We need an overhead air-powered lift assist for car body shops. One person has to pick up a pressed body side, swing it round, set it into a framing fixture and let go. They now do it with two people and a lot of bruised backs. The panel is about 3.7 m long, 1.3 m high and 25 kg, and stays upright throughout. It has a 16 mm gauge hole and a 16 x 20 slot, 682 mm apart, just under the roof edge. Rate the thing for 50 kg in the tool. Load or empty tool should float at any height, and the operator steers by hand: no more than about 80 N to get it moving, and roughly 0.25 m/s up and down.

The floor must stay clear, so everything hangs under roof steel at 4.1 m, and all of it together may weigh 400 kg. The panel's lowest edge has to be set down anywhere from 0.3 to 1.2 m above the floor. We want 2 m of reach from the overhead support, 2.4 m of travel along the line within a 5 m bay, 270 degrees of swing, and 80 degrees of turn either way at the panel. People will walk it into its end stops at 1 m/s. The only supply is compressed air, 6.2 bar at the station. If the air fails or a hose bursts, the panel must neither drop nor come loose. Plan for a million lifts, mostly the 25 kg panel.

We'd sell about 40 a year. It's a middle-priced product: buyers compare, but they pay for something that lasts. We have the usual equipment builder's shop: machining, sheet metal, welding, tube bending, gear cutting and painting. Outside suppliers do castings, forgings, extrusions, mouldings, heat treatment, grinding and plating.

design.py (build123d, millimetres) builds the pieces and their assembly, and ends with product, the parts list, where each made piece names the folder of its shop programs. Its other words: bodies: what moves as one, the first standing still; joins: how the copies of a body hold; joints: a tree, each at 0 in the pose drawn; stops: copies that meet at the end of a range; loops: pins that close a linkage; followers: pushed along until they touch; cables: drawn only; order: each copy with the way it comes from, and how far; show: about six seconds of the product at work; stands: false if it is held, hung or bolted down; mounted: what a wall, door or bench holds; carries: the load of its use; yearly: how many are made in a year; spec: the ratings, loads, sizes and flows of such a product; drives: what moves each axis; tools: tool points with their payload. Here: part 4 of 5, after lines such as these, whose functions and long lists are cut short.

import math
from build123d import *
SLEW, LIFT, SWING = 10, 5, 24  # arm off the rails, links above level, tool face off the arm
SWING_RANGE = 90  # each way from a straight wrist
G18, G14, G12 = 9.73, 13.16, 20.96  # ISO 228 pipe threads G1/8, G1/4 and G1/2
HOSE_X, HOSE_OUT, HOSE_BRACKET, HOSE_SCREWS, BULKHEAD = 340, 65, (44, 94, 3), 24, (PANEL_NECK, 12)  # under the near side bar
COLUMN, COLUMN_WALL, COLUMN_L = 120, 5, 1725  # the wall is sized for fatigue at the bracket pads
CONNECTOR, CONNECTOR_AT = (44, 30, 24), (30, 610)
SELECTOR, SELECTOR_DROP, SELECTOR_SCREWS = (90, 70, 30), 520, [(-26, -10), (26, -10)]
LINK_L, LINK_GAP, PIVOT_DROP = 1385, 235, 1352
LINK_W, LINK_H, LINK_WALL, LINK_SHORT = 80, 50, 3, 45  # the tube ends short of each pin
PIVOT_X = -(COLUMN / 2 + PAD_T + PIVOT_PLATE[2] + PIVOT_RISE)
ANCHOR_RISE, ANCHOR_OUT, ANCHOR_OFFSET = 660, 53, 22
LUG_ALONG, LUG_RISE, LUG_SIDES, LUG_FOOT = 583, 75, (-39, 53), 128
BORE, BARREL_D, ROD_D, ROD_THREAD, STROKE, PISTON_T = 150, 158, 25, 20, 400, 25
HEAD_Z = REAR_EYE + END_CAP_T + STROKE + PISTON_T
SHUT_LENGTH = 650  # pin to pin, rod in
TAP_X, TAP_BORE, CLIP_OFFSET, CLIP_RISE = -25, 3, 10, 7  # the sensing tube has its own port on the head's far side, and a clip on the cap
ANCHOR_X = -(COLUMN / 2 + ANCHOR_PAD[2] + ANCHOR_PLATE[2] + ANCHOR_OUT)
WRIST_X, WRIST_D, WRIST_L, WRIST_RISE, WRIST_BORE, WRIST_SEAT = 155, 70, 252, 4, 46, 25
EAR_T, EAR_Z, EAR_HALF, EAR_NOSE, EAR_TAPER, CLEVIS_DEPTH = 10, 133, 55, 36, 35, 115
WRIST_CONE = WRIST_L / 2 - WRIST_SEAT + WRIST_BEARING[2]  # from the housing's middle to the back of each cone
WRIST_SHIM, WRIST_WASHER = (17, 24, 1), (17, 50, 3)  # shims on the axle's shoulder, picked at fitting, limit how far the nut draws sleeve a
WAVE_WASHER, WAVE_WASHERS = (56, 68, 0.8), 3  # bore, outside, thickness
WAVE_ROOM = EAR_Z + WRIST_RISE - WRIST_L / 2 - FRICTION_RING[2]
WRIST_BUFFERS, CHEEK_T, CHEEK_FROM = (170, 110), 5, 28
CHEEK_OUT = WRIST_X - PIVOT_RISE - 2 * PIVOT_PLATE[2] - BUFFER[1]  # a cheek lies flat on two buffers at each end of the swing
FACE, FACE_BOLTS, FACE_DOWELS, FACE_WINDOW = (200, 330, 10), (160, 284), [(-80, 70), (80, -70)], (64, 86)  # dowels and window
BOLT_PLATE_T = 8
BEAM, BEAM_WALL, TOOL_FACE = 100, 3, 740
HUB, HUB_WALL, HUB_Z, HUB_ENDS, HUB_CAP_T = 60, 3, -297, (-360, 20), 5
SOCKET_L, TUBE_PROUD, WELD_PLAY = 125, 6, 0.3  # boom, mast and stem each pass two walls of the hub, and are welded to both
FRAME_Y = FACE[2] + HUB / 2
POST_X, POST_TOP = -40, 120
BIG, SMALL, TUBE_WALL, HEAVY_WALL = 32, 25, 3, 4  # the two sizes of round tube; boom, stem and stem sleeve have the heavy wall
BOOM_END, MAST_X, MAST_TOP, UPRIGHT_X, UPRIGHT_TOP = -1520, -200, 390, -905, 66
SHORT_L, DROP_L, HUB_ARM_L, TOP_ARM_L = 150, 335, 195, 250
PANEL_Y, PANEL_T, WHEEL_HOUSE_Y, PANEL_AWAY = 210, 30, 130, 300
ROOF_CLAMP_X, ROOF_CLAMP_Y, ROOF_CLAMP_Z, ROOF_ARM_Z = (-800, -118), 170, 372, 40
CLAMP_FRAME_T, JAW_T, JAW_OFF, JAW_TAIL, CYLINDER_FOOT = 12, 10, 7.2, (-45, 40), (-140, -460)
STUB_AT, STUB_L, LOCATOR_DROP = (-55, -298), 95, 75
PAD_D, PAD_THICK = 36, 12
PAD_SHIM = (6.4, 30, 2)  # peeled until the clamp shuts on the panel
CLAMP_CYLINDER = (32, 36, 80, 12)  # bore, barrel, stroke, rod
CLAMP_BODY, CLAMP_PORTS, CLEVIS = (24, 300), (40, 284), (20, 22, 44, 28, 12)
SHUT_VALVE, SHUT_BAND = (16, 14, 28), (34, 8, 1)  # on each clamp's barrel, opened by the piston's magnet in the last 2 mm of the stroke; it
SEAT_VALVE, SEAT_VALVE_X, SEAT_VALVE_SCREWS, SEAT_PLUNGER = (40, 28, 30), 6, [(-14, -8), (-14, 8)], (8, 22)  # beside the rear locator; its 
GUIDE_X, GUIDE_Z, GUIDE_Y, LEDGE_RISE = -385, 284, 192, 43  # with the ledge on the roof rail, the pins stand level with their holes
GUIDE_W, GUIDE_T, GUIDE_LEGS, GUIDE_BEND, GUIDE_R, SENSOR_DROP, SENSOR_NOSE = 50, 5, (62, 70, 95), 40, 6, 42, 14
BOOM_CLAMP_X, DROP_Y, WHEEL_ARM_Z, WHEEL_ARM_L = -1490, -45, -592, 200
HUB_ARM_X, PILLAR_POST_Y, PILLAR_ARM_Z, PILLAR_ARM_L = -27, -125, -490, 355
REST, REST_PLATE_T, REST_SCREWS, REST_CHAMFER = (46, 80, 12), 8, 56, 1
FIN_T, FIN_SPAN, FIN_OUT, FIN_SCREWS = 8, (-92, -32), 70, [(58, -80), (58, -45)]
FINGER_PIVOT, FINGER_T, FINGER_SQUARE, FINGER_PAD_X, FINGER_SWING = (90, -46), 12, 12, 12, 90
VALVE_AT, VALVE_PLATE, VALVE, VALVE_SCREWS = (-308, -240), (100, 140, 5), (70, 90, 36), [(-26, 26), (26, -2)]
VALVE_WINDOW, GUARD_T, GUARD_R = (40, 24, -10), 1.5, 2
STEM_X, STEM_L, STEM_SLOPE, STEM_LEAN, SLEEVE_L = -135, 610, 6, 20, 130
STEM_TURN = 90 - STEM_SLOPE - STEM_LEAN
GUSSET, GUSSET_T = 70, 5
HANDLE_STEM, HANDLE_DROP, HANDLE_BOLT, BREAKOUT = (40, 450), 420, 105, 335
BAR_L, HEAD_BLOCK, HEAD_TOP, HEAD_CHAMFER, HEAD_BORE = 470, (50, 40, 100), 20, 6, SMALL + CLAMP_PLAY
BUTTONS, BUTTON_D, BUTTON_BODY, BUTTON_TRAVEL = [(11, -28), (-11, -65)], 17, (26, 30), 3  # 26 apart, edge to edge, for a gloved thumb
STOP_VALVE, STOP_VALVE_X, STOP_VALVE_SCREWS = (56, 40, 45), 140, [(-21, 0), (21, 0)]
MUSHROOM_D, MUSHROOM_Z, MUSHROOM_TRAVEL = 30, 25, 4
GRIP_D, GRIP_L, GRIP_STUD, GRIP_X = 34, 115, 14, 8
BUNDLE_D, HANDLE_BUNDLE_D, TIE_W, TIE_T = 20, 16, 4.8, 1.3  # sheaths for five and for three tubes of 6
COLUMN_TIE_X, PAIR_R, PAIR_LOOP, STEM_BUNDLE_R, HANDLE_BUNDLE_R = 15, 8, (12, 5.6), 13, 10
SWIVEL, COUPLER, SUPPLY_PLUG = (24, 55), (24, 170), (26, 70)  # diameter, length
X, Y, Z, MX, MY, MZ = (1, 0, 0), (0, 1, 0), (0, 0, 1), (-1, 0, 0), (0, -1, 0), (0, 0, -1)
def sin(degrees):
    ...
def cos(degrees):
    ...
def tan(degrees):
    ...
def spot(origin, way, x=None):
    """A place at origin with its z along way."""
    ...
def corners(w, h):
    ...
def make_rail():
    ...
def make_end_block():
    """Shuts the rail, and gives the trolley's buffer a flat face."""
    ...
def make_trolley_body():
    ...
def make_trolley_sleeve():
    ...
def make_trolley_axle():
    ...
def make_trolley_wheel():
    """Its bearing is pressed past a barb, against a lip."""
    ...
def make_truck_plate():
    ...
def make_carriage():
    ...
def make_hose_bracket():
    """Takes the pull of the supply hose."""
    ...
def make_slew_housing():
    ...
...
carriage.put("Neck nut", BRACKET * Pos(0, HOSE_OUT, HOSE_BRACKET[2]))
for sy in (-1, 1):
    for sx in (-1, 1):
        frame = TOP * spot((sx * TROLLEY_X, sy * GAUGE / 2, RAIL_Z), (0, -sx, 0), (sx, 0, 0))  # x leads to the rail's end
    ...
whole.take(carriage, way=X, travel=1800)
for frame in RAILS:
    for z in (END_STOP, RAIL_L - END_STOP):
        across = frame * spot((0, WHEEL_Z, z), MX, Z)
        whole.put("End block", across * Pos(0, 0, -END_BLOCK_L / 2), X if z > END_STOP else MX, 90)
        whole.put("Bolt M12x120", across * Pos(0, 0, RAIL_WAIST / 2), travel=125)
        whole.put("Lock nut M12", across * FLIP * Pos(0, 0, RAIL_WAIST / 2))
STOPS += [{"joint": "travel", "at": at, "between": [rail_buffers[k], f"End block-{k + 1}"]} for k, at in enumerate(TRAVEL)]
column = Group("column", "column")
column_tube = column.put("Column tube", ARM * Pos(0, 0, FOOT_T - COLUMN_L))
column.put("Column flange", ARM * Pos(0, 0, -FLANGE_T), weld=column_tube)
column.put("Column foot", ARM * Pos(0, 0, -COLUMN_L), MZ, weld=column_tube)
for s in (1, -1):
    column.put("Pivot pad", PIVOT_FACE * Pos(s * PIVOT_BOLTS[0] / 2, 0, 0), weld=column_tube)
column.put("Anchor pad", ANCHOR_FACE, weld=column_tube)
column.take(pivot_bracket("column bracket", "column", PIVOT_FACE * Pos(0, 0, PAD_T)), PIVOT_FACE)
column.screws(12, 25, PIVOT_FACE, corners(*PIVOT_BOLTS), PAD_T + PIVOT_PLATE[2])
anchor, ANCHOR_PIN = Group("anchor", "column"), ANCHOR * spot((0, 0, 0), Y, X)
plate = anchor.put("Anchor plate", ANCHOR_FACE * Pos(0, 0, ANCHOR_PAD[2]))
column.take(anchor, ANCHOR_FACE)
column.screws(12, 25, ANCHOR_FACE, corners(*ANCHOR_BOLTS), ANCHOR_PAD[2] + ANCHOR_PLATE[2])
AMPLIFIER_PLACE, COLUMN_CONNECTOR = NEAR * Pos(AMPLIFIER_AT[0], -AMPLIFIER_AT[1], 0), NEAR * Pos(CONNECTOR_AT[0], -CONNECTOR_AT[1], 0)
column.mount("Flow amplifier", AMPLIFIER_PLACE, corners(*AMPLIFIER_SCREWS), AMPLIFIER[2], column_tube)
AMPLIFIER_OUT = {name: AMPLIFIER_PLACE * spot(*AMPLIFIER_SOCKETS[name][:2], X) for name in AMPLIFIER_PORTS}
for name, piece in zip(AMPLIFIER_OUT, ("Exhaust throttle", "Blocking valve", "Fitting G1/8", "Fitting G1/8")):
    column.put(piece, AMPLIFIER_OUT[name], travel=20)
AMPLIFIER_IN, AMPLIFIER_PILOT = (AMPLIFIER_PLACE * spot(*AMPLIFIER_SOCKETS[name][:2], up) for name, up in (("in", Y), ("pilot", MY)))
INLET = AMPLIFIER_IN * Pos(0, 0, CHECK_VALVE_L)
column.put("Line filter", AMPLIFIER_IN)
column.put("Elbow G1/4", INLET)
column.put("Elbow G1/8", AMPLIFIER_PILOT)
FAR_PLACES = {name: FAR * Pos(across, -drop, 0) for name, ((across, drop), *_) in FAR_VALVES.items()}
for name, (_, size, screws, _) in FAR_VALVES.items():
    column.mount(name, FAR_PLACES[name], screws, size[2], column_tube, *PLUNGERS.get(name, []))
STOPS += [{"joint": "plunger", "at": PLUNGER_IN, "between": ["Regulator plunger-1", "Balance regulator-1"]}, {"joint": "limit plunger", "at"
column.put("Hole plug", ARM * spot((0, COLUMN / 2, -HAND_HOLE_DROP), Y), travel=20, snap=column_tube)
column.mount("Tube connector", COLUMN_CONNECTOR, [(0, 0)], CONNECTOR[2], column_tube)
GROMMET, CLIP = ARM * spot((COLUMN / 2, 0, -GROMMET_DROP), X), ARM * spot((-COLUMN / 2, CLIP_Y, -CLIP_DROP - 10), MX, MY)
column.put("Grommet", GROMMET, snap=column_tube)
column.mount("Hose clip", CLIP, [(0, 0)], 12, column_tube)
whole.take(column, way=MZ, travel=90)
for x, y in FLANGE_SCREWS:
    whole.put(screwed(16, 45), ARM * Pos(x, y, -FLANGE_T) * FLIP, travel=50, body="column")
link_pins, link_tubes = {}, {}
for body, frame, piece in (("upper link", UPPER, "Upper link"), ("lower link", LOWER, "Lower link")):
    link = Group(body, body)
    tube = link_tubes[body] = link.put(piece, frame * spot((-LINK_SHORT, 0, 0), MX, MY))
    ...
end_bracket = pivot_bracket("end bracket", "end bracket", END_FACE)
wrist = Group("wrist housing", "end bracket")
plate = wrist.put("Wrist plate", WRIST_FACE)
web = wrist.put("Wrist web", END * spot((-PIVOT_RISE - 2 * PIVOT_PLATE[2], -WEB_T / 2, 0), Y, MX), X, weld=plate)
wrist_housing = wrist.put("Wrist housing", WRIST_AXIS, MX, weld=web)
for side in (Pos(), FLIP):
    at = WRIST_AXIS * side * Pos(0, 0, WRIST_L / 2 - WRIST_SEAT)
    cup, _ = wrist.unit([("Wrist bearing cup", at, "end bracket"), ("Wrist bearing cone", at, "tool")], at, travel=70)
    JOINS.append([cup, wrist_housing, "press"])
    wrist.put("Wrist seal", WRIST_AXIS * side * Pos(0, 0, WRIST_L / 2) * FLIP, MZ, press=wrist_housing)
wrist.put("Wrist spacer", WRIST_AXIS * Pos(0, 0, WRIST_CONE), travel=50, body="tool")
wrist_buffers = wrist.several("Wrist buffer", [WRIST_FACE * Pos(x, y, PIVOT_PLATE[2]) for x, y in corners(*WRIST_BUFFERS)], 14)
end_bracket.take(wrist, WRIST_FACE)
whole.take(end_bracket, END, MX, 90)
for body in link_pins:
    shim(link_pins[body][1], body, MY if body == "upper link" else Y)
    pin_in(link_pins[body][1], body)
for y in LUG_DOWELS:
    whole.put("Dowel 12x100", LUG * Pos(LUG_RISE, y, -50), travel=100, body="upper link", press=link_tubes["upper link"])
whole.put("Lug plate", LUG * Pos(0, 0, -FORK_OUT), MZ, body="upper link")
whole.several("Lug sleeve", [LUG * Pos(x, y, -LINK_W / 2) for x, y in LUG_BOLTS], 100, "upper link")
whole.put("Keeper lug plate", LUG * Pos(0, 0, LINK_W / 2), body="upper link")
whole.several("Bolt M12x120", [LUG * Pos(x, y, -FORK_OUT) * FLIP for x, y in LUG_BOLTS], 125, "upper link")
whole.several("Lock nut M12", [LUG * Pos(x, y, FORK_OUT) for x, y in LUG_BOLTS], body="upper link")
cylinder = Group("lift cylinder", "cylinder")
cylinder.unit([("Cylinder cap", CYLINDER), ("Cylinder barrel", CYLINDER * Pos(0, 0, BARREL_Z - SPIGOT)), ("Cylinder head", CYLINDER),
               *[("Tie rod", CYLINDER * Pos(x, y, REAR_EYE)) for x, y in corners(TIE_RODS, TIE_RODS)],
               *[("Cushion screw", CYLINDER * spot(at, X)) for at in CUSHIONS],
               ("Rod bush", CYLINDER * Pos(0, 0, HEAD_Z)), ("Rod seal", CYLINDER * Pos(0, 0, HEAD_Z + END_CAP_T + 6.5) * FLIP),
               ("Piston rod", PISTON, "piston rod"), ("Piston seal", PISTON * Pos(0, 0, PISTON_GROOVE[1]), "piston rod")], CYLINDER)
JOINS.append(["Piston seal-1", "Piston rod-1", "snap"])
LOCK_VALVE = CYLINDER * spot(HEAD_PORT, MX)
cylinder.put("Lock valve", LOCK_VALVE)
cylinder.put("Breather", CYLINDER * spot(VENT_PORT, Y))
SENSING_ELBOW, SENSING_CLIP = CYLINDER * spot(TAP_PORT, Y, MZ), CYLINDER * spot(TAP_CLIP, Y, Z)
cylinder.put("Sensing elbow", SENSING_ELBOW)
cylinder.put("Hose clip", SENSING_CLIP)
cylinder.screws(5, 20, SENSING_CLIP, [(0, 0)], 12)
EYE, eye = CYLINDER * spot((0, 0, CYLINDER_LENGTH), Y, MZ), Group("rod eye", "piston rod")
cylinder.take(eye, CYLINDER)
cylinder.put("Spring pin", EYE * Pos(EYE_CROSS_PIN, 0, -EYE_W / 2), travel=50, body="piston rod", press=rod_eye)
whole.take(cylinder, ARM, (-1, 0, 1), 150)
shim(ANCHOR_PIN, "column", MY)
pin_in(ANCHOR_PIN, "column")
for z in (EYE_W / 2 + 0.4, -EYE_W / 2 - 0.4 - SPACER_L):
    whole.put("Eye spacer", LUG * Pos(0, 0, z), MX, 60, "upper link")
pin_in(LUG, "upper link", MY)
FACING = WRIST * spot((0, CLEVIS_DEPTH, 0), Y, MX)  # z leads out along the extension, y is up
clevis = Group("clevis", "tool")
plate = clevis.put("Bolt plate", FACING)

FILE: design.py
cheeks = [clevis.put("Clevis cheek", WRIST * spot((s * (CHEEK_OUT - CHEEK_T), (CLEVIS_DEPTH + CHEEK_FROM) / 2, 0), (s, 0, 0), Y), MX, weld=plate) for s in (-1, 1)]
clevis.put("Upper wrist ear", WRIST * Pos(0, 0, EAR_Z), weld=[plate, *cheeks])
LOWER_EAR = WRIST * Pos(0, 0, -EAR_Z - EAR_T)
low_ear = clevis.put("Wrist ear", LOWER_EAR, MZ, weld=[plate, *cheeks])
for x, y in FRICTION_POINTS:
    clevis.put("Dowel 5x20", LOWER_EAR * Pos(x, y, 0), MZ, 25, press=low_ear)
for k in range(WAVE_WASHERS):
    clevis.put("Wave washer", WRIST * Pos(0, 0, k * WAVE_WASHER[2] - EAR_Z), travel=20)
friction_ring = clevis.put("Friction ring", WRIST * Pos(0, 0, WAVE_ROOM - EAR_Z), travel=20)  # held down by its rim while the clevis goes on
whole.take(clevis, WRIST, Y, 120)
# The tool's weight goes from the upper ear through the spacer into the upper cone: axle and nut carry none of it.
whole.put("Wrist sleeve", WRIST * Pos(0, 0, WRIST_RISE - WRIST_CONE) * FLIP, body="tool")
whole.put("Wrist axle", WRIST * Pos(0, 0, EAR_Z + EAR_T) * FLIP, MZ, 330, "tool")
for piece, z in (("Wrist shim", 0), ("Large washer M16", WRIST_SHIM[2]), ("Lock nut M16", WRIST_SHIM[2] + WRIST_WASHER[2])):
    whole.put(piece, LOWER_EAR * FLIP * Pos(0, 0, z), body="tool")

extension = Group("extension", "tool")
BEAM_PLACE, TOOL_PLATE = FACING * Pos(0, 0, BOLT_PLATE_T + FACE[2]), FACING * Pos(0, 0, TOOL_FACE - CLEVIS_DEPTH)
beam = extension.put("Beam", BEAM_PLACE)
near_plate = extension.put("Tapped plate", FACING * Pos(0, 0, BOLT_PLATE_T), MZ, weld=beam)
far_plate = extension.put("Bolt plate", TOOL_PLATE * Pos(0, 0, -BOLT_PLATE_T), weld=beam)
for x, y in FACE_DOWELS:
    extension.put("Dowel 10x18", FACING * Pos(x, y, 0), MZ, press=near_plate)
    extension.put("Dowel 10x18", TOOL_PLATE * Pos(x, y, -BOLT_PLATE_T), press=far_plate)
BEAM_CONNECTOR_PLACE = BEAM_PLACE * spot((0, BEAM / 2, BEAM_CONNECTOR), Y, MX)
extension.mount("Tube connector", BEAM_CONNECTOR_PLACE, [(0, 0)], CONNECTOR[2], beam)
whole.take(extension, FACING)
whole.several(screwed(10, 20), [FACING * Pos(x, y, 0) * FLIP for x, y in corners(*FACE_BOLTS)], 25, "tool")

# ---------------------------------------------------------------- tool frame
tool = Group("tool", "tool")
hub = tool.put("Hub tube", TOOL * spot((HUB_FROM, FRAME_Y, HUB_Z), X, Y))
tool.put("Hub cap", TOOL * spot((HUB_ENDS[1], FRAME_Y, HUB_Z), X, Y), weld=hub)
BOOM = TOOL * spot((HUB_FROM + TUBE_PROUD, FRAME_Y, HUB_Z), MX, MY)
boom_root = Group("boom", "tool")
socket = boom_root.put("Hub socket", TOOL * spot((HUB_ENDS[0], FRAME_Y, HUB_Z), X, Y))
caps = [boom_root.put("Boom cap", TOOL * spot((x, FRAME_Y, HUB_Z), way, Y), weld=socket) for x, way in ((HUB_ENDS[0], MX), (HUB_FROM - HUB_CAP_T, X))]
boom = boom_root.put("Boom", BOOM, travel=160, weld=caps)
tool.take(boom_root, BOOM)
JOINS.append([caps[1], hub, "weld"])
post = tool.put("Tool post", TOOL * Pos(POST_X, FRAME_Y, HUB_Z + HUB / 2), weld=hub)
tool.put("Tapped plate", TOOL_PLATE, MZ, weld=post)
upright = tool.put("Upright", TOOL * Pos(UPRIGHT_X, FRAME_Y, HUB_Z), weld=boom)
mast = tool.put("Mast", TOOL * Pos(MAST_X, FRAME_Y, MAST_FOOT), travel=80, weld=hub)
HUB_ARM = TOOL * spot((HUB_ARM_X, FACE[2], HUB_Z), MY, X)
hub_arm = tool.put("Hub arm", HUB_ARM, weld=hub)
STEM = TOOL * spot((STEM_X, FACE[2], HUB_Z), (0, -cos(STEM_SLOPE), -sin(STEM_SLOPE)), (0, sin(STEM_SLOPE), -cos(STEM_SLOPE)))
SLEEVE = STEM * Pos(0, 0, STEM_L) * Rot(0, STEM_TURN, 0)
stem = tool.put("Stem", STEM * Pos(0, 0, -STEM_BACK), travel=80, weld=hub)
sleeve = tool.put("Stem sleeve", SLEEVE, weld=stem)
tool.put("Gusset", STEM * spot((BIG / 2, GUSSET_T / 2, STEM_L - BIG / 2 * tan(STEM_TURN / 2)), MY, Z), (-1, -2, 0), weld=[stem, sleeve])
VALVE_PLACE = TOOL * spot((VALVE_AT[0], FACE[2] - VALVE_PLATE[2], VALVE_AT[1]), MY, X)
tool.put("Valve plate", VALVE_PLACE * Pos(0, 0, -VALVE_PLATE[2]), weld=socket)
tool.put("Boom plug", STEM * Pos(0, 0, -STEM_BACK) * FLIP, travel=16, press=stem)
tool.put("Mast plug", TOOL * Pos(MAST_X, FRAME_Y, MAST_FOOT) * FLIP, travel=16, press=mast)
tool.put("Post plug", TOOL * Pos(POST_X, FRAME_Y, POST_TOP), press=post)
tool.put("Clamp valve", VALVE_PLACE)
tool.put("Valve guard", VALVE_PLACE * Pos(0, 0, VALVE[2]), travel=50)
tool.screws(5, 45, VALVE_PLACE, VALVE_SCREWS[:1], VALVE[2] + GUARD_T)
tool.screws(5, 45, VALVE_PLACE, VALVE_SCREWS[1:], VALVE[2] + GUARD_T)


def clamp_place(frame, at, along, toward):
    """A cross clamp on the tube through at, with the crossing tube toward that side."""
    return frame * spot(at, Vector(toward) * -1, along)


def pinch(group, block, d, place, which, tube):
    """Draws one half of a cross clamp shut on its tube: at 25 N m on the screw it holds 150 N m."""
    group.put(screwed(8, 35 if d == SMALL else 40), place * spot(*block_screws(d)[which]), travel=45)
    JOINS.append([block, tube, "clamp"])


def cross(d, place, tube, travel):
    """Slides a cross clamp onto a tube of the tool, from its own +x, and pinches it there."""
    block = tool.put("Cross clamp" if d == SMALL else "Boom clamp", place, X, travel)
    pinch(tool, block, d, place, 0, tube)
    return block


def plug(group, place, tube, piece="Yellow tube plug"):
    group.put(piece, place, travel=16, press=tube)


OFFSET, BIG_OFFSET = block_sizes(SMALL)[1], block_sizes(BIG)[1]
ALONG_Y = spot((0, 0, 0), Y, X)

# ---------------------------------------------------------------- roof clamps
ROOF_CLAMPS, ROOF_ELBOWS, SHUT_VALVES = {}, {}, {}
HEEL, TAIL = (Vector(*p, JAW_OFF + JAW_T / 2) for p in (CYLINDER_FOOT, JAW_TAIL))
BARREL = spot(HEEL, TAIL - HEEL, Vector(Z).cross(TAIL - HEEL))
for name, x, (tube_x, d, tube, travel) in zip(("rear", "centre"), ROOF_CLAMP_X, ((UPRIGHT_X, SMALL, upright, 60), (MAST_X, BIG, mast, 400))):
    at = clamp_place(TOOL, (tube_x, FRAME_Y, ROOF_ARM_Z), Z, X)
    block, arm_x = cross(d, at, tube, travel), tube_x + block_sizes(d)[1]
    arm_place = TOOL * Pos(arm_x, FRAME_Y - 50, ROOF_ARM_Z) * ALONG_Y
    arm = tool.put("Short tube", arm_place, travel=90)
    pinch(tool, block, d, at, 1, arm)
    plug(tool, arm_place * FLIP, arm)
    frame = ROOF_CLAMPS[name] = TOOL * spot((x, ROOF_CLAMP_Y, ROOF_CLAMP_Z), X, Y)
    unit = Group(f"{name} roof clamp", "tool")
    plate = unit.put("Clamp frame", frame * Pos(0, 0, -CLAMP_FRAME_T / 2))
    stub = unit.put("Clamp stub", frame * Pos(*STUB_AT, -CLAMP_FRAME_T / 2) * FLIP, weld=plate)
    unit.put("Locator", frame * spot((PANEL_GAP - PAD_THICK, -LOCATOR_DROP, 0), X, Z))
    SHUT_VALVES[name] = frame * BARREL * Pos(0, 0, CLAMP_ROOM + CLAMP_CYLINDER[2] + CLAMP_PISTON / 2 - 1)
    barrel, valve, _ = unit.unit([("Clamp cylinder", frame * BARREL, f"{name} barrel"), ("Jaw valve", SHUT_VALVES[name], f"{name} barrel"), ("Clamp rod", frame * BARREL, f"{name} rod")], frame)
    unit.put(screwed(4, 10), SHUT_VALVES[name] * BAND_SCREW, travel=15, body=f"{name} barrel")
    JOINS.append([valve, barrel, "clamp"])
    unit.put("Shoulder screw", frame * Pos(*CYLINDER_FOOT, CLAMP_FRAME_T / 2))
    ROOF_ELBOWS[name] = [frame * BARREL * spot((0, -CLAMP_CYLINDER[1] / 2, z), MY, (0.7, 0, -1)) for z in CLAMP_PORTS]
    unit.several("Elbow G1/8", ROOF_ELBOWS[name], 15, f"{name} barrel")
    at = clamp_place(TOOL, (arm_x, ROOF_CLAMP_Y + STUB_AT[0], ROOF_ARM_Z), Y, Z)
    block = unit.put("Cross clamp", at, MY, 110)
    pinch(unit, block, SMALL, at, 1, stub)
    plug(unit, frame * Pos(*STUB_AT, -CLAMP_FRAME_T / 2 - STUB_L) * FLIP, stub)
    tool.take(unit, TOOL, Y, 80)
    pinch(tool, block, SMALL, at, 0, arm)
    plug(tool, arm_place * Pos(0, 0, SHORT_L), arm)
plug(tool, TOOL * Pos(UPRIGHT_X, FRAME_Y, UPRIGHT_TOP), upright)
SEAT_PLACE = ROOF_CLAMPS["rear"] * Pos(SEAT_VALVE_X, -LOCATOR_DROP, CLAMP_FRAME_T / 2)
tool.put("Seat valve", SEAT_PLACE)
tool.screws(5, 40, SEAT_PLACE, SEAT_VALVE_SCREWS, SEAT_VALVE[2])

# ---------------------------------------------------------------- roof guide with the part-present valve
at = clamp_place(TOOL, (MAST_X, FRAME_Y, GUIDE_Z), Z, Y)
block, TOP_ARM_Y = cross(BIG, at, mast, 140), FRAME_Y + BIG_OFFSET
TOP_ARM = TOOL * spot((MAST_X + 30, TOP_ARM_Y, GUIDE_Z), MX)
top_arm = tool.put("Top arm", TOP_ARM, travel=70)
pinch(tool, block, BIG, at, 1, top_arm)
at = clamp_place(TOOL, (GUIDE_X, TOP_ARM_Y, GUIDE_Z), MX, Z)
block = cross(SMALL, at, top_arm, 70)
plug(tool, TOP_ARM * FLIP, top_arm)
plug(tool, TOP_ARM * Pos(0, 0, TOP_ARM_L), top_arm)
guide, GUIDE = Group("roof guide", "tool"), TOOL * spot((GUIDE_X, GUIDE_Y, GUIDE_Z + OFFSET), Y, MX)
plate = guide.put("Guide", GUIDE)
arm = guide.put("Short tube", GUIDE * FLIP, weld=plate)
SENSOR = GUIDE * Pos(0, -SENSOR_DROP, 0) * Rot(0, 0, 180)
guide.put("Part-present valve", SENSOR, MZ)
guide.put("Panel nut", SENSOR * Pos(0, 0, GUIDE_T))
plug(guide, GUIDE * FLIP * Pos(0, 0, SHORT_L), arm)
tool.take(guide, GUIDE, Z, 80)
pinch(tool, block, SMALL, at, 1, arm)
INDICATOR = TOOL * Pos(MAST_X, FRAME_Y, MAST_TOP) * Rot(0, 0, INDICATOR_TURN)
tool.put("Clamp indicator", INDICATOR)
tool.put(screwed(5, 16), INDICATOR * spot((-BIG / 2, 0, -INDICATOR_SCREW), MX), travel=20)

# ---------------------------------------------------------------- edge clamps at the wheel house and the centre pillar
EDGE_ELBOWS, EDGE_CLAMPS = {}, {}


def edge_clamp(name, frame, piece, length, block, at):
    """An arm with a rest pad and a power clamp, which slides into the cross clamp at at."""
    unit, EDGE_CLAMPS[name] = Group(f"{name} clamp", "tool"), frame
    back = frame * spot((0, -REST[2] - REST_PLATE_T, 0), Y, X)
    arm = unit.put(piece, back * FLIP)
    unit.put("Rest plate", back, weld=arm)
    unit.put("Clamp fin", frame * Pos(0, 0, -FIN_T / 2), X, weld=arm)
    unit.put("Rest pad", back * Pos(0, 0, REST_PLATE_T))
    unit.several("Pad sleeve", [back * Pos(x, y, REST_PLATE_T + REST[2] - PAD_SINK) for x, y in REST_POINTS], 15)
    unit.screws(6, 12, back, REST_POINTS, REST_PLATE_T + PAD_SLEEVE[2])
    plug(unit, back * FLIP * Pos(0, 0, length), arm, "Tube plug")
    SHUT_VALVES[name] = frame * spot((POWER_CYLINDER[0], POWER_PORTS[0] - SHUT_VALVE[2] / 2, POWER_Z), MY, X)
    barrel, valve, _ = unit.unit([("Power clamp", frame), ("Toggle valve", SHUT_VALVES[name]), ("Power clamp shaft", frame * Pos(*FINGER_PIVOT, 0), f"{name} finger")], frame)
    unit.put(screwed(4, 10), SHUT_VALVES[name] * BAND_SCREW, travel=15)
    JOINS.append([valve, barrel, "clamp"])
    unit.several(screwed(6, 16), [frame * Pos(x, y, -FIN_T / 2) * FLIP for x, y in FIN_SCREWS])
    EDGE_ELBOWS[name] = [frame * spot((POWER_CYLINDER[0] + POWER_CYLINDER[1] / 2, y, POWER_Z), X, Z) for y in POWER_PORTS]
    unit.several("Elbow G1/8", EDGE_ELBOWS[name])
    tool.take(unit, frame, Y, 90)
    pinch(tool, block, SMALL, at, 1, arm)


def drop(x, y, z, tube, bottom, low):
    """A tube that hangs from the one through x, z at y, with a second cross clamp at the height low."""
    at = clamp_place(TOOL, (x, y, z), MY, MX)
    block = cross(SMALL, at, tube, 100)
    hanging = tool.put("Drop tube", TOOL * Pos(x - OFFSET, y, bottom), MZ, 90)
    pinch(tool, block, SMALL, at, 1, hanging)
    at = clamp_place(TOOL, (x - OFFSET, y, low), MZ, MX)
    block = cross(SMALL, at, hanging, 110)
    plug(tool, TOOL * Pos(x - OFFSET, y, bottom) * FLIP, hanging)
    plug(tool, TOOL * Pos(x - OFFSET, y, bottom + DROP_L), hanging)
    return hanging, block, at


at = clamp_place(TOOL, (BOOM_CLAMP_X, FRAME_Y, HUB_Z), MX, MZ)
block, arm_place = cross(BIG, at, boom, 70), TOOL * Pos(BOOM_CLAMP_X, DROP_Y - 35, HUB_Z - BIG_OFFSET) * ALONG_Y
arm = tool.put("Short tube", arm_place, MZ, 70)
pinch(tool, block, BIG, at, 1, arm)
DROP_X = BOOM_CLAMP_X - OFFSET
rear_drop, block, at = drop(BOOM_CLAMP_X, DROP_Y, HUB_Z - BIG_OFFSET, arm, WHEEL_ARM_Z - 42, WHEEL_ARM_Z)
plug(tool, arm_place * FLIP, arm, "Tube plug")

plug(tool, arm_place * Pos(0, 0, SHORT_L), arm)
plug(tool, BOOM * Pos(0, 0, BOOM_L), boom, "Boom plug")
edge_clamp("wheel house", TOOL * spot((DROP_X - OFFSET, WHEEL_HOUSE_Y, WHEEL_ARM_Z), X, MZ), "Wheel house arm", WHEEL_ARM_L, block, at)
_, block, at = drop(HUB_ARM_X, PILLAR_POST_Y, HUB_Z, hub_arm, PILLAR_ARM_Z - 95, PILLAR_ARM_Z)
plug(tool, HUB_ARM * Pos(0, 0, HUB_ARM_L), hub_arm, "Tube plug")
edge_clamp("pillar", TOOL * Pos(HUB_ARM_X - 2 * OFFSET, PANEL_Y, PILLAR_ARM_Z), "Pillar arm", PILLAR_ARM_L, block, at)

# ---------------------------------------------------------------- handle
handle_stem = tool.put("Handle stem", SLEEVE * Pos(0, 0, HANDLE_STEM[0]), travel=100)
tool.put(screwed(8, 45), SLEEVE * spot((0, -BIG / 2, HANDLE_BOLT), MY), travel=50)
tool.put("Lock nut M8", SLEEVE * spot((0, BIG / 2, HANDLE_BOLT), Y))
BREAKOUT_PLACE = SLEEVE * spot((-SMALL / 2, 0, BREAKOUT), MX, MY)
tool.mount("Handle connector", BREAKOUT_PLACE, [(0, 0)], CONNECTOR[2], handle_stem)
at = clamp_place(SLEEVE, (0, 0, HANDLE_DROP), Z, MX)
block = cross(SMALL, at, handle_stem, 70)
plug(tool, SLEEVE * Pos(0, 0, HANDLE_STEM[1]), handle_stem)
BAR = SLEEVE * spot((-OFFSET, 0, HANDLE_DROP), MZ, Y)  # x along the bar, the operator toward -y
handlebar = tool.put("Handlebar", BAR * spot((-BAR_L / 2, 0, 0), X, Y), travel=280)
pinch(tool, block, SMALL, at, 1, handlebar)
STOP_PLACE = BAR * spot((STOP_VALVE_X, 0, -SMALL / 2), MZ, X)
valve, button = tool.mount("Stop valve", STOP_PLACE, STOP_VALVE_SCREWS, STOP_VALVE[2], handlebar, ("Stop button", STOP_PLACE * MUSHROOM, "stop button"))
joint("stop button", "slide", "tool", "stop button", STOP_PLACE * MUSHROOM, MZ, range=[0, MUSHROOM_TRAVEL], holds_by=[valve, button])
STOPS.append({"joint": "stop button", "at": MUSHROOM_TRAVEL, "between": [button, valve]})
BUTTON_VALVES = {}
for s, side in ((-1, "left"), (1, "right")):
    frame, handle = BAR * Pos(s * HEAD_X, 0, 0), Group(f"{side} handle", "tool")
    handle.put("Handle head", frame * Rot(0, 0, 90 + 90 * s))
    handle.put("Grip", frame * Pos(-s * GRIP_X, 0, HEAD_BOTTOM) * FLIP)
    for (x, z), piece, what in zip(BUTTONS, ("Clamp button", "Release button"), ("clamp", "release")):
        at, name = frame * spot((-s * x, -HEAD_BLOCK[1] / 2, z), MY, X), f"{side} {what} button"
        valve, button = handle.unit([("Button valve", at), (piece, at, name)], at, MZ, 70)
        handle.put("Neck nut", at, travel=20)
        joint(name, "slide", "tool", name, at, MZ, range=[0, BUTTON_TRAVEL], holds_by=[valve, button])
        STOPS.append({"joint": name, "at": BUTTON_TRAVEL, "between": [button, valve]})
        BUTTON_VALVES[side, what] = at
    tool.take(handle, BAR, (s, 0, 0), 60)
    tool.put(screwed(6, 50), frame * spot((0, -HEAD_BLOCK[1] / 2, 0), MY), travel=55)
    tool.put("Lock nut M6", frame * spot((0, HEAD_BLOCK[1] / 2, 0), Y))
    plug(tool, BAR * spot((s * BAR_L / 2, 0, 0), (s, 0, 0)), handlebar, "Tube plug")
whole.take(tool, TOOL, Y)
whole.several(screwed(10, 20), [TOOL_PLATE * Pos(x, y, -BOLT_PLATE_T) * FLIP for x, y in corners(*FACE_BOLTS)], 25, "tool")

# ---------------------------------------------------------------- the jaws and fingers are fitted and set with a panel on the locators
JAW_ANGLE = round(2 * math.degrees(math.atan2(JAW_TAIL[1], -JAW_TAIL[0])))
OPEN = {**{f"{name} jaw": JAW_ANGLE for name in ROOF_CLAMPS}, **{f"{name} finger": FINGER_SWING for name in EDGE_CLAMPS}}
whole.put("Body side", TOOL * spot((0, PANEL_Y, 0), MY, X), MZ, PANEL_AWAY, "body side")
joint("body side", "slide", "tool", "body side", TOOL * Pos(ROOF_CLAMP_X[1], PANEL_Y + 5, ROOF_CLAMP_Z - LOCATOR_DROP), Y, range=[0, PANEL_AWAY], comes_out=True, after=OPEN)


def padded(name, piece, place, seat):
    """A jaw or finger with its pad."""
    group = Group(name, name)
    lever = group.put(piece, place)
    group.put("Pad shim", seat, travel=20)
    seat = seat * Pos(0, 0, PAD_SHIM[2])
    group.put("Contact pad", seat, travel=20)
    group.put("Pad sleeve", seat * Pos(0, 0, PAD_THICK - PAD_SINK), travel=15)
    group.screws(6, 20, seat, [(0, 0)], PAD_SLEEVE[2])
    return group, lever


for name, frame in ROOF_CLAMPS.items():
    jaw, lever = padded(f"{name} jaw", "Jaw", frame * Pos(0, 0, JAW_OFF), frame * spot((JAW_SEAT, -LOCATOR_DROP, JAW_OFF + JAW_T / 2), MX))
    jaw.put("Jaw bush", frame * Pos(0, 0, JAW_OFF) * FLIP, press=lever)
    whole.take(jaw, frame, Y, 120)
    whole.put("Shoulder screw", frame * Pos(0, 0, CLAMP_FRAME_T / 2), body="tool")
    pin = whole.put("Clevis pin", frame * Pos(TAIL) * Pos(0, 0, CLEVIS[1] / 2), body=f"{name} rod")
    whole.put("Clevis circlip", frame * Pos(TAIL) * Pos(0, 0, -CLEVIS[1] / 2 - 1.25), MZ, 15, f"{name} rod", snap=pin)
    joint(f"{name} jaw", "hinge", "tool", f"{name} jaw", frame * Pos(0, 0, JAW_OFF + JAW_T / 2), Z, range=[0, JAW_ANGLE])
    joint(f"{name} barrel", "hinge", "tool", f"{name} barrel", frame * BARREL, Y)
    joint(f"{name} rod", "slide", f"{name} barrel", f"{name} rod", frame * BARREL * Pos(0, 0, CLAMP_BODY[1]), Z, range=[1 - CLAMP_CYLINDER[2], 1])
    LOOPS.append({"between": [f"{name} rod", f"{name} jaw"], "at": point(frame, *TAIL), "axis": heading(frame, Z)})
for name, frame in EDGE_CLAMPS.items():
    pivot = frame * Pos(*FINGER_PIVOT, 0)
    finger, _ = padded(f"{name} finger", "Finger", frame * Pos(0, 0, FINGER_Z), frame * spot((FINGER_PAD_X, FINGER_SEAT, FINGER_Z + FINGER_T / 2), MY))
    whole.take(finger, frame, MZ, 45)
    whole.put("Large washer M6", pivot * Pos(0, 0, FINGER_Z) * FLIP, body=f"{name} finger")
    whole.put(screwed(6, 16), pivot * Pos(0, 0, FINGER_Z - 1.6) * FLIP, body=f"{name} finger")
    joint(f"{name} finger", "hinge", "tool", f"{name} finger", pivot * Pos(0, 0, POWER_Z), MZ, range=[0, FINGER_SWING])

# ---------------------------------------------------------------- the lift's range is the cylinder's stroke
ANCHOR_ARM, LUG_ARM = math.hypot(ANCHOR_X - PIVOT_X, ANCHOR_RISE), math.hypot(LUG_ALONG, LUG_RISE)
LEVEL_ANGLE = math.degrees(math.atan2(ANCHOR_RISE, PIVOT_X - ANCHOR_X) - math.atan2(LUG_RISE, LUG_ALONG))


def lift_at(length):
    """The links' angle above level at that length of the cylinder."""
    return LEVEL_ANGLE - math.degrees(math.acos((ANCHOR_ARM**2 + LUG_ARM**2 - length**2) / (2 * ANCHOR_ARM * LUG_ARM)))


def lift_torque(length, bar):
    """N m about the upper pivot, with that pressure on the rod side."""
    return bar / 10 * math.pi / 4 * (BORE**2 - ROD_D**2) * ANCHOR_ARM * LUG_ARM * sin(LEVEL_ANGLE - lift_at(length)) / length / 1000


LIFT_RANGE = [round(lift_at(length) - LIFT, 2) for length in (SHUT_LENGTH + STROKE - 0.1, SHUT_LENGTH + 0.1)]
WRIST_RANGE = [90 - SWING - SWING_RANGE, 90 - SWING + SWING_RANGE]
joint("lift", "hinge", "column", "upper link", UPPER, Y, range=LIFT_RANGE)
joint("lower link", "hinge", "column", "lower link", LOWER, Y)
joint("end bracket", "hinge", "upper link", "end bracket", UPPER * Pos(-LINK_L, 0, 0), Y)
joint("cylinder", "hinge", "column", "cylinder", ANCHOR, Y)
joint("piston rod", "slide", "cylinder", "piston rod", CYLINDER * Pos(0, 0, HEAD_Z), Z, range=[SHUT_LENGTH - CYLINDER_LENGTH, SHUT_LENGTH + STROKE - CYLINDER_LENGTH])
joint("wrist", "hinge", "end bracket", "tool", WRIST, Z, range=WRIST_RANGE, holds_by=[friction_ring, wrist_housing])
LOOPS += [{"between": ["lower link", "end bracket"], "at": point(LOWER, -LINK_L, 0, 0), "axis": heading(ARM, Y)}, {"between": ["piston rod", "upper link"], "at": point(ROD_PIN, 0, 0, 0), "axis": heading(ARM, Y)}]
STOPS += [{"joint": "wrist", "at": angle, "between": [cheek, pad]} for angle, cheek, pad in zip(WRIST_RANGE, cheeks[::-1], wrist_buffers[::-1])]
STOPS += [{"joint": "lift", "at": angle, "between": ["Piston rod-1", cap]} for angle, cap in zip(LIFT_RANGE, ("Cylinder head-1", "Cylinder cap-1"))]

# ================================================================ hoses
# Air is the only supply: shop main 6.9 bar -> supply hose -> filter regulator (6.2 bar) -> swivel cap -> spindle -> check valve -> lock-out valve -> line filter -> flow amplifier.
#   empty: the balance regulator, worked by the cam, gives the pressure that floats the empty tool at each height (1.95 bar at the bottom, 1.4 at the top), and no more.
#   loaded: the ratio relay makes 1.26 times that for the 25 kg panel, 1.5 times for the rated 50 kg. The operator moves the floating load by hand.
#   lift: the selector gives one of the two to the amplifier's pilot -> amplifier -> blocking valve -> yellow hose -> lock valve -> rod side; the cap side breathes.
#   clamp: both red buttons together -> handle bundle -> two-hand block -> the detented clamp valve shuts the four clamps, and stays so.
#          Its clamp line passes six valves in a row: wheel house toggle valve -> rear jaw valve -> seat valve -> pillar toggle valve -> centre jaw valve -> part-present valve.
#          Only with all four clamps shut, and a panel on both plungers, does it reach the indicator and, as "loaded", turn the selector to the ratio relay.
#   release: both black buttons in series -> "release" turns the selector back to the empty pressure, and a hanging panel sinks through the exhaust throttle, 0.3 m/s at the most.
#          As "asked" it goes on through the limit valve to the sensing valve, which reads the rod side at its own port in the cylinder's head, behind blocking and lock valve.
#          While the panel hangs, the cylinder stays 0.35 bar or more above the empty pressure of that height, also when the blocking valve has shut it off.
#          Only when the two have been within 0.1 bar for a second is "unclamp" granted. Where the piston could rest on the head instead, the limit valve is shut.
#          So the panel is set down, and the arm in balance, before the clamps open.
#   stop: the latching stop valve makes "run" of the tool air. Pressed, it vents the four buttons and the blocking valve's pilot, which shuts the cylinder off; the clamps stay shut.
#   arm bundle: tool air, run, loaded, release, unclamp. Handle bundle: tool air and the two clamp signals.
# When the air fails or is locked out, the blocking valve shuts at 4 bar, and rod locks and toggles hold the panel. The bleed valve then lets the arm down and empties the cylinder.
# It and the lock-out valve are at the column's foot, 1.8 m above the floor. The lock valve shuts if the yellow hose bursts;
# if the sensing tube does, the orifice in its elbow lets the arm sink at 15 mm/s at the most, and the clamps stay shut.
CABLES = []
RUBBER, BLACK_TUBE, YELLOW_TUBE, RED_TUBE, CLEAR_TUBE = "black rubber", "black plastic", "#f2c21c plastic", "#c8322a plastic", "#c9d6cf plastic"


def via(body, frame, *points, shift=(0, 0, 0), way=None):
    """Points on a hose's way, in a frame that moves with that body."""
    return [(body, Vector(point(frame, *(Vector(p) + shift))), way and Vector(heading(frame, way))) for p in points]


def port(body, frame, socket):
    """A hose's end in a socket (place, way out)."""
    return via(body, frame, socket[0], way=socket[1])


def stud(body, frame, size):
    return port(body, frame, ((0, 0, FITTING[size][3]), Z))


def elbow(body, frame, size):
    return port(body, frame, ((ELBOW[size][1], 0, ELBOW[size][0]), X))


def clipped(body, frame):
    return via(body, frame, (10, CLIP_OFFSET, CLIP_RISE), (-10, CLIP_OFFSET, CLIP_RISE), way=MX)


def backward(leg):
    return [(body, at, way * -1) for body, at, way in leg]


def hose(d, finish, *legs):
    """From one port to another. Where no way is given, it follows the arc through the points before and after."""
    stations = [station for leg in legs for station in leg]
    through = []
    for k, (body, at, way) in enumerate(stations):
        if way is None:
            before, after = at - stations[k - 1][1], stations[k + 1][1] - at
            way = (before * (after.length / before.length) + after * (before.length / after.length)).normalized()
        through.append([body, list(at), list(way * (-1 if k == len(stations) - 1 else 1))])
    CABLES.append({"d": d, "finish": finish, "through": through})


def tied(piece, place, member, body, reach, way=Z):
    """Puts a tie on; gives the hoses' way through it, at (x, y) from the middle of their loop."""
    whole.tie(piece, place, member, body)
    return lambda x=0, y=0: via(body, place, (reach[0] + x, reach[1] + y, 0), way=way)


# ---------------------------------------------------------------- supply
COUPLER_PLACE = TOP * spot((404, -350, -425), (0.2, 0, -1))
PLUG_PLACE = spot((2000, -50, SUPPLY_PLUG[0] / 2), (-1, -0.4, 0))
whole.put("Quick coupler", COUPLER_PLACE, body="carriage")  # it hangs on its tube, and swings
whole.put("Supply plug", PLUG_PLACE)
hose(10, CLEAR_TUBE, port("carriage", FILTER, FILTER_SOCKETS[0]), via("carriage", TOP, (250, -30, 240), (308, -230, 210), (332, -332, 135)), port("carriage", SWIVEL_PLACE, ((0, 0, -BULKHEAD[1]), MZ)))
hose(10, CLEAR_TUBE, port("carriage", SWIVEL_PLACE, ((0, 0, SWIVEL[1]), Z)), via("carriage", COUPLER_PLACE, (0, 0, 0), way=Z), port("carriage", COUPLER_PLACE, ((0, 0, COUPLER[1]), MZ)))
hose(18, "#1e2a2c rubber", port("carriage", COUPLER_PLACE, ((0, 0, COUPLER[1]), Z)), via("carriage", TOP, (525, -350, -930), (635, -350, -1340), (790, -350, -1800), (945, -350, -2170)),
     via("rails", Pos(), (1300, -350, 300)), via("rails", Pos(), (1800, -350, 9), way=X), via("rails", Pos(), (2450, -330, 9), (2900, 0, 9), (2650, 260, 9)), port("rails", PLUG_PLACE, ((0, 0, 0), MZ)))
hose(10, CLEAR_TUBE, port("carriage", FILTER, FILTER_SOCKETS[1]), via("carriage", TOP, (-15, 150, 262)), elbow("carriage", CAP_ELBOW, G14))


# ---------------------------------------------------------------- balance circuit on the column; the long tubes run inside it
def on_column_way(*points, way=None):
    return via("column", ARM, *points, way=way)


def far(valve, socket):
    return port("column", FAR_PLACES[valve], socket)


def behind(valve, socket, *places, way):
    """Points (up, into the column) behind a socket in a valve's back."""
    return via("column", FAR_PLACES[valve], *[(socket[0][0], up, -inward) for up, inward in places], way=way)


def round_the_corner(name):
    """Along the column's back, into the end of the selector."""
    socket = SELECTOR_SOCKETS[name]
    z = socket[0][1] - SELECTOR_DROP
    return on_column_way((COLUMN / 2 + 20, -10, z), (COLUMN / 2 + 20, COLUMN / 2 - 11, z), way=Y) + far("Load selector", socket)


INTO, OUT_OF = LOCKOUT_SOCKETS["in"], LOCKOUT_SOCKETS["out"]
hose(10, CLEAR_TUBE, stud("column", SPINDLE_FITTING, G14), behind("Lock-out valve", INTO, (1300, 60), (60, 60), way=MY), far("Lock-out valve", INTO))
hose(10, CLEAR_TUBE, far("Lock-out valve", OUT_OF), behind("Lock-out valve", OUT_OF, (60, 60), (1350, 60), way=Y), via("column", GROMMET, (0, 0, -2), (0, 0, 9), way=Z), on_column_way((116, -20, -262), (118, -66, -325)), elbow("column", INLET, G14))
for name, socket in REGULATOR_SOCKETS.items():
    hose(4, CLEAR_TUBE, far("Load selector", socket), behind("Load selector", socket, (-30, 30), way=MY), behind("Balance regulator", socket, (30, 30), way=MY), far("Balance regulator", socket))
for valve, ports in (("Ratio relay", RELAY_SOCKETS), ("Sensing valve", SENSING_SOCKETS)):
    for name in list(ports)[:2]:
        hose(4, CLEAR_TUBE, far(valve, ports[name]), far("Load selector", SELECTOR_SOCKETS[name]))
hose(4, CLEAR_TUBE, far("Load selector", SELECTOR_SOCKETS["asked"]), behind("Load selector", SELECTOR_SOCKETS["asked"], (-36, 42), way=MY), behind("Limit valve", LIMIT_SOCKETS["in"], (32, 32), way=MY), far("Limit valve", LIMIT_SOCKETS["in"]))
hose(4, CLEAR_TUBE, far("Limit valve", LIMIT_SOCKETS["out"]), behind("Limit valve", LIMIT_SOCKETS["out"], (24, 24), way=Y), behind("Sensing valve", SENSING_SOCKETS["asked"], (-24, 24), way=Y), far("Sensing valve", SENSING_SOCKETS["asked"]))
hose(4, CLEAR_TUBE, elbow("cylinder", SENSING_ELBOW, G18), clipped("cylinder", SENSING_CLIP), on_column_way((-60, 92, -660), (-4, 99, -560), (-8, 97, -485)), far("Sensing valve", SENSING_SOCKETS["gauge"]))
hose(4, CLEAR_TUBE, port("column", AMPLIFIER_PLACE, AMPLIFIER_SOCKETS["relay air"]), on_column_way((72, -94, -310), (20, -80, -240), (-55, -68, -178), (-72, -25, -160)), clipped("column", CLIP),
     on_column_way((-50, 76, -182), (0, 85, -270)), far("Ratio relay", RELAY_SOCKETS["relay air"]))
BLOCKING = AMPLIFIER_OUT["out"]
hose(4, CLEAR_TUBE, port("column", BLOCKING, BLOCKING_SOCKETS["bleed"]), on_column_way((-14, -32, -505), (-24, -12, -760)), behind("Bleed valve", BLEED_SOCKET, (40, 40), way=MY), far("Bleed valve", BLEED_SOCKET))
hose(6, CLEAR_TUBE, stud("column", AMPLIFIER_OUT["control air"], G18), on_column_way((64, -70, -486)), round_the_corner("control air"))
hose(6, CLEAR_TUBE, elbow("column", AMPLIFIER_PILOT, G18), on_column_way((-42, -102, -490), (0, -110, -545), (48, -98, -570), (78, -58, -560)), round_the_corner("pilot"))
for name, *points in (("loaded", (30, -67, -535), (66, -58, -509)), ("release", (40, -67, -545), (69, -56, -523)), ("unclamp", (52, -66, -556), (72, -50, -537))):
    hose(6, CLEAR_TUBE, port("column", COLUMN_CONNECTOR, CONNECTOR_SOCKETS[name]), on_column_way(*points), round_the_corner(name))
hose(6, BLACK_TUBE, stud("column", AMPLIFIER_OUT["tool air"], G18), port("column", COLUMN_CONNECTOR, CONNECTOR_SOCKETS["tool air"]))
hose(6, CLEAR_TUBE, port("column", BLOCKING, BLOCKING_SOCKETS["run"]), port("column", COLUMN_CONNECTOR, CONNECTOR_SOCKETS["run"]))

# ---------------------------------------------------------------- lift hose and arm bundle
ELBOW_LINE = ARM * Pos(0, 0, -PIVOT_DROP)  # heights from the upper pivot
hose(FITTING[G12][0], YELLOW_TUBE, port("column", BLOCKING, BLOCKING_SOCKETS["out"]), via("column", ELBOW_LINE, (-6, -80, 790), (-6, -82, 690), (12, -100, 535), (-5, -100, 400), (-85, -84, 310)),
     via("cylinder", ELBOW_LINE, (-225, -30, 224)), via("cylinder", ELBOW_LINE, (-396, 30, 193), way=(-1, 0.25, 0)), stud("cylinder", LOCK_VALVE, G12))
ON_COLUMN, ON_LINK, ON_BEAM = (COLUMN_TIE_X, (COLUMN + BUNDLE_D) / 2 + 1.5), (0, (LINK_H + BUNDLE_D) / 2 + 1.5), (0, (BEAM + BUNDLE_D) / 2 + 1.5)
# The bundle slides in the link's tie; its loop behind the wrist gives what the lowest lift and the wrist's half turn take
hose(BUNDLE_D, RUBBER, port("column", COLUMN_CONNECTOR, CONNECTOR_SOCKETS["bundle"]),
     tied("Column tie", ELBOW_LINE * spot((0, 0, 575), MZ, X), column_tube, "column", ON_COLUMN)(),
     tied("Column tie", ELBOW_LINE * spot((0, 0, 180), Z, MX), column_tube, "column", ON_COLUMN, (0.25, 0, -1))(),
     via("column", ELBOW_LINE, (-78, -118, 48)), via("lower link", ELBOW_LINE, (-196, -160, -96), (-368, -150, -208), (-580, -95, -274)),
     tied("Link tie", LOWER * spot((-870, 0, 0), MX, Y), link_tubes["lower link"], "lower link", ON_LINK, (0, -0.1, 1))(),
     via("lower link", LOWER, (-1100, 35, -53), (-1280, 105, -62)), via("end bracket", END, (55, 290, -205), (25, 400, -105), (-25, 325, -20), (-100, 228, 35)), via("tool", WRIST, (42, 236, 68)),
     *[tied("Beam tie", WRIST * spot((0, y, 0), Y, MX), beam, "tool", ON_BEAM)() for y in (330, 530)], port("tool", BEAM_CONNECTOR_PLACE, CONNECTOR_SOCKETS["bundle"]))

# ---------------------------------------------------------------- the tool's tubes
def on_tool(*points, shift=(0, 0, 0)):
    return via("tool", TOOL, *points, shift=shift)


def from_beam(name):
    return port("tool", BEAM_CONNECTOR_PLACE, CONNECTOR_SOCKETS[name])


def at_valve(socket):
    return port("tool", VALVE_PLACE, socket)


def pair_tie(piece, frame, at, along, side, member, d, radius=PAIR_R):
    """A tie on a round tube, with the hoses on that side, in a loop of that radius."""
    return tied(piece, frame * spot(at, along, Vector(side).cross(Vector(along))), member, "tool", (0, d / 2 + radius + 0.5))


def free_tie(at, along, head):
    """A tie round two tubes that hang free."""
    return tied("Pair tie", TOOL * spot(at, along, Vector(head).cross(Vector(along))), None, "tool", (0, 0))


beam_pair_ties = [free_tie((-150, -45, 105), (-1, 0.1, 0), (0, 1, 1)), free_tie((-298, -12, -60), (-0.15, 0.1, -1), MX)]
boom_ties = [pair_tie("Boom tie", TOOL, (x, FRAME_Y, HUB_Z), MX, (0, -sin(lean), cos(lean)), boom, BIG) for x, lean in ((-420, 0), (-545, 0), (-630, 0), (-730, 15), (-1010, 70), (-1220, 40), (-1400, 80))]
drop_tie = pair_tie("Tube tie", TOOL, (DROP_X, DROP_Y, -490), MZ, (0.35, 1, 0), rear_drop, SMALL)

for k, s in enumerate((-1, 1)):
    side = 3.2 * s
    hose(6, BLACK_TUBE, from_beam(("unclamp", "tool air")[k]), on_tool((-30, -52 - side, 70 + side)), beam_pair_ties[0](side), on_tool((-255, -30 - side, 60 + side)), beam_pair_ties[1](side), at_valve(VALVE_TOP[k]))
    hose(6, BLACK_TUBE, at_valve(VALVE_TOP[2 + k]), on_tool((-250, -5, -140), (-175, -2, -135), shift=(0, -side, 0)) if k == 0 else on_tool((-245, -18, -120), (-150, -22, -70), (-128, -20, 40), (-134, 20, 120)), elbow("centre barrel", ROOF_ELBOWS["centre"][k], G18))
    hose(6, BLACK_TUBE, at_valve(VALVE_BACK[1 + 2 * k]), on_tool((-350, 42 + side, -250)), *[tie(-side, 3.2) for tie in boom_ties[:4]], on_tool((-812, 20 - side, -235), (-830, 0 - side, -150)),
         on_tool((-824, -12, 0), (-822, 25, 115)) if k else [], elbow("rear barrel", ROOF_ELBOWS["rear"][k], G18))
    hose(6, BLACK_TUBE, at_valve(VALVE_BACK[2 * k]), on_tool((-350, 42 + side, -259)), *[tie(-side, -3.2) for tie in boom_ties[:4]], on_tool((-905, 17, -284 - side)), *[tie(-side) for tie in boom_ties[4:]],
         on_tool((-1445, 2, -335), (-1490, -8, -410), shift=(-side, side, 0)), drop_tie(-side), on_tool((-1500, -6 - 4 * s, -590), (-1480, -8 - 22 * s, -660)), elbow("tool", EDGE_ELBOWS["wheel house"][k], G18))
    hose(6, RED_TUBE, at_valve(VALVE_BOTTOM[k]), on_tool((-250, -10, -355), (-130, 20, -375), shift=(0, -side, 0)), on_tool((-30, 72 - 30 * s, -390)), elbow("tool", EDGE_ELBOWS["pillar"][k], G18))
mast_ties = [free_tie((-165, -50, 355), (-0.8, 0.1, -0.55), MY), free_tie((-274, -26, 258), (-0.35, 0, -1), MY)]
for k, (finish, rest, end) in enumerate(((YELLOW_TUBE, [(-278, -22, 195), (-262, -12, 110), (-268, -12, -60)], at_valve(VALVE_TOP[4])), (BLACK_TUBE, [(-284, -34, 200), (-254, -42, 150), (-166, -54, 125), (-41, -64, 85)], from_beam("loaded")))):
    side = 3.2 - 6.4 * k
    hose(6, finish, port("tool", INDICATOR, INDICATOR_SOCKETS[k]), on_tool((-125, 0, 416), (-104, -45, 402), shift=(-side / 2, side / 2, -1.2 * side)), *[tie(side) for tie in mast_ties], on_tool(*rest), end)


# ---------------------------------------------------------------- the chain that proves the clamps shut on a panel, behind the tool's tubes
def at_jaw(name, socket):
    return port(f"{name} barrel", SHUT_VALVES[name], JAW_SOCKETS[socket])


def at_toggle(name, socket):
    return port("tool", SHUT_VALVES[name], TOGGLE_SOCKETS[socket])


def along_boom(ties, side):
    """In the corner of each tie, beside the clamps' tubes."""
    return [station for tie in ties for station in tie(8.3 * side, -6.8)]


hose(4, CLEAR_TUBE, at_valve(VALVE_CHAIN["out"]), on_tool((-350, 29, -259)), along_boom(boom_ties[:4], 1), on_tool((-905, 18, -294)), along_boom(boom_ties[4:], 1),
     on_tool((-1440, 6, -345), (-1486, -2, -412)), drop_tie(0, 4.5), on_tool((-1514, 6, -590)), at_toggle("wheel house", "in"))
hose(4, CLEAR_TUBE, at_toggle("wheel house", "out"), on_tool((-1516, -6, -590)), backward(drop_tie(0, -4.5)), on_tool((-1495, -13, -408), (-1450, 4, -326)), backward(along_boom(boom_ties[:3:-1], -1)),
     on_tool((-975, 33, -277), (-925, 58, -268), (-845, 58, -266), (-804, 54, -190), (-768, 60, -60)), at_jaw("rear", "in"))
hose(4, CLEAR_TUBE, at_jaw("rear", "out"), on_tool((-764, 112, 205)), port("tool", SEAT_PLACE, SEAT_SOCKETS["in"]))
hose(4, CLEAR_TUBE, port("tool", SEAT_PLACE, SEAT_SOCKETS["out"]), on_tool((-764, 128, 190), (-758, 86, 60), (-760, 66, -70), (-794, 56, -190), (-780, 52, -256)), backward(along_boom(boom_ties[3::-1], -1)),
     on_tool((-360, 76, -290), (-250, 80, -340), (-130, 84, -420)), at_toggle("pillar", "in"))
hose(4, CLEAR_TUBE, at_toggle("pillar", "out"), on_tool((-66, 80, -410), (-76, 80, -250), (-80, 78, -40)), at_jaw("centre", "in"))
hose(4, CLEAR_TUBE, at_jaw("centre", "out"), on_tool((-40, 92, 215), (4, 98, 290), (-50, 80, 370), (-160, 78, 392), (-270, 135, 385), (-318, 166, 335)), port("tool", SENSOR, SENSOR_SOCKETS["in"]))
hose(4, CLEAR_TUBE, port("tool", SENSOR, SENSOR_SOCKETS["out"]), on_tool((-318, 157, 335), (-280, 129, 380), (-250, 105, 310), (-280, 37, 150), (-312, -3, -40)), at_valve(VALVE_CHAIN["in"]))

# ---------------------------------------------------------------- the handle's tubes
stem_ties = [pair_tie("Stem tie", STEM, (0, 0, z), Z, MX, stem, BIG, STEM_BUNDLE_R) for z in (220, 350, 480)] + [pair_tie("Stem tie", SLEEVE, (0, 0, 122), Z, (-1, -0.5, 0), sleeve, BIG, STEM_BUNDLE_R)]
handle_ties = [pair_tie("Handle tie", SLEEVE, (0, 0, z), Z, MX, handle_stem, SMALL, HANDLE_BUNDLE_R) for z in (235, 295)]
hose(HANDLE_BUNDLE_D, RUBBER, at_valve(VALVE_TOP[5]), on_tool((-308, -50, -128), (-250, -90, -135), (-190, -112, -215)), *[tie(4, -2) for tie in stem_ties[:3]], via("tool", STEM, (0, -31, STEM_L - 25)), stem_ties[3](4, -2),
     *[tie(0, 1) for tie in handle_ties], port("tool", BREAKOUT_PLACE, BREAKOUT_SOCKETS["bundle"]))


def on_bar(*points):
    return via("tool", BAR, *points)


def at_stop(name):
    return port("tool", STOP_PLACE, STOP_SOCKETS[name])


def at_button(side, what, name):
    return port("tool", BUTTON_VALVES[side, what], BUTTON_SOCKETS[name])


def from_breakout(name):
    return port("tool", BREAKOUT_PLACE, BREAKOUT_SOCKETS[name])


left_tie, right_tie = (pair_tie("Tube tie", BAR, (s * 90, 0, 0), (s, 0, 0), (0, 1, 1), handlebar, SMALL) for s in (-1, 1))
hose(6, YELLOW_TUBE, from_breakout("tool air"), on_bar((22, 11, 29)), right_tie(3.2, -3.2), on_bar((130, 30, 12), (140, 50, 0), (131, 44, -29)), at_stop("in"))
hose(6, RED_TUBE, from_breakout("right clamp"), right_tie(3.2, 3.2), on_bar((150, 44, 36), (190, 78, 8)), at_button("right", "clamp", "out"))
hose(6, RED_TUBE, from_breakout("left clamp"), left_tie(-3.2, 0), on_bar((-148, 48, 36), (-190, 84, 8)), at_button("left", "clamp", "out"))
hose(6, YELLOW_TUBE, at_stop("right clamp"), on_bar((152, 56, -30), (176, 76, -33)), at_button("right", "clamp", "in"))
hose(6, YELLOW_TUBE, at_stop("release"), on_bar((152, 58, -52), (186, 88, -66)), at_button("right", "release", "in"))
hose(6, YELLOW_TUBE, at_stop("left clamp"), on_bar((146, 56, -24), (154, 62, 8), (132, 22, 28)), backward(right_tie(-3.2, -3.2)), on_bar((0, -2, 27)), left_tie(3.2, -3.2), on_bar((-146, 48, 12), (-178, 76, -16)), at_button("left", "clamp", "in"))
hose(6, YELLOW_TUBE, at_button("right", "release", "out"), on_bar((222, 92, -30), (200, 74, 34), (148, 30, 46)), backward(right_tie(-3.2, 3.2)), on_bar((0, -4, 34)), left_tie(3.2, 3.2), on_bar((-150, 34, 42), (-206, 92, 0), (-222, 88, -56)),
     at_button("left", "release", "in"))
LOOP_TIES = [SLEEVE * spot((-8, 60, 110), MZ, X), STEM * spot((-15, 48, STEM_L - 15), (0.35, -0.3, -1), (-1, 0, -0.35))]
for place in LOOP_TIES:
    whole.tie("Pair tie", place, None, "tool")
for s, name, finish, start in ((-1, "release", BLACK_TUBE, at_button("left", "release", "out") + on_bar((-196, 84, -52))), (1, "run", YELLOW_TUBE, at_stop("run") + on_bar((122, 54, -40)))):
    hose(6, finish, start, on_bar((s * 92, 64, -8), (s * 48, 56, 32), (s * 8 + 10, 56, 95)), via("tool", SLEEVE, (3.2 * s, 45, 230)), *[via("tool", tie, (3.2 * s, 0, 0), way=Z) for tie in LOOP_TIES],
         *[backward(tie(-8, 3.2 * s)) for tie in stem_ties[2::-1]], on_tool((-150, -90, -235), (-205, -50, -90), (-222, -62, 30), (-165, -66, 92), (-55, -56, 74), shift=(0, 3.2 * s, 0)), from_beam(name))
ORDER += whole.steps


def copies(piece, shape):
    return [place * shape for place in PLACES[piece]]


if __name__ == "__main__":
    assembly = Compound(children=[
        *copies("Rail", make_rail()),  # Rail
        *copies("End block", make_end_block()),  # End block
        *copies("Trolley body", make_trolley_body()),  # Trolley body
        *copies("Trolley axle", make_trolley_axle()),  # Trolley axle
        *copies("Trolley sleeve", make_trolley_sleeve()),  # Trolley sleeve
        *copies("Trolley wheel", make_trolley_wheel()),  # Trolley wheel
        *copies("Truck plate", make_truck_plate()),  # Truck plate
        *copies("Carriage", make_carriage()),  # Carriage
        *copies("Slew housing", make_slew_housing()),  # Slew housing
        *copies("Hose bracket", make_hose_bracket()),  # Hose bracket
        *copies("Swivel cap", make_swivel_cap()),  # Swivel cap
        *copies("Spindle", make_spindle()),  # Spindle
        *copies("Spindle disc", make_spindle_disc()),  # Spindle disc
        *copies("Slew dog", make_slew_dog()),  # Slew dog
        *copies("Slew stop", make_slew_stop()),  # Slew stop
        *copies("Column tube", make_column_tube()),  # Column tube
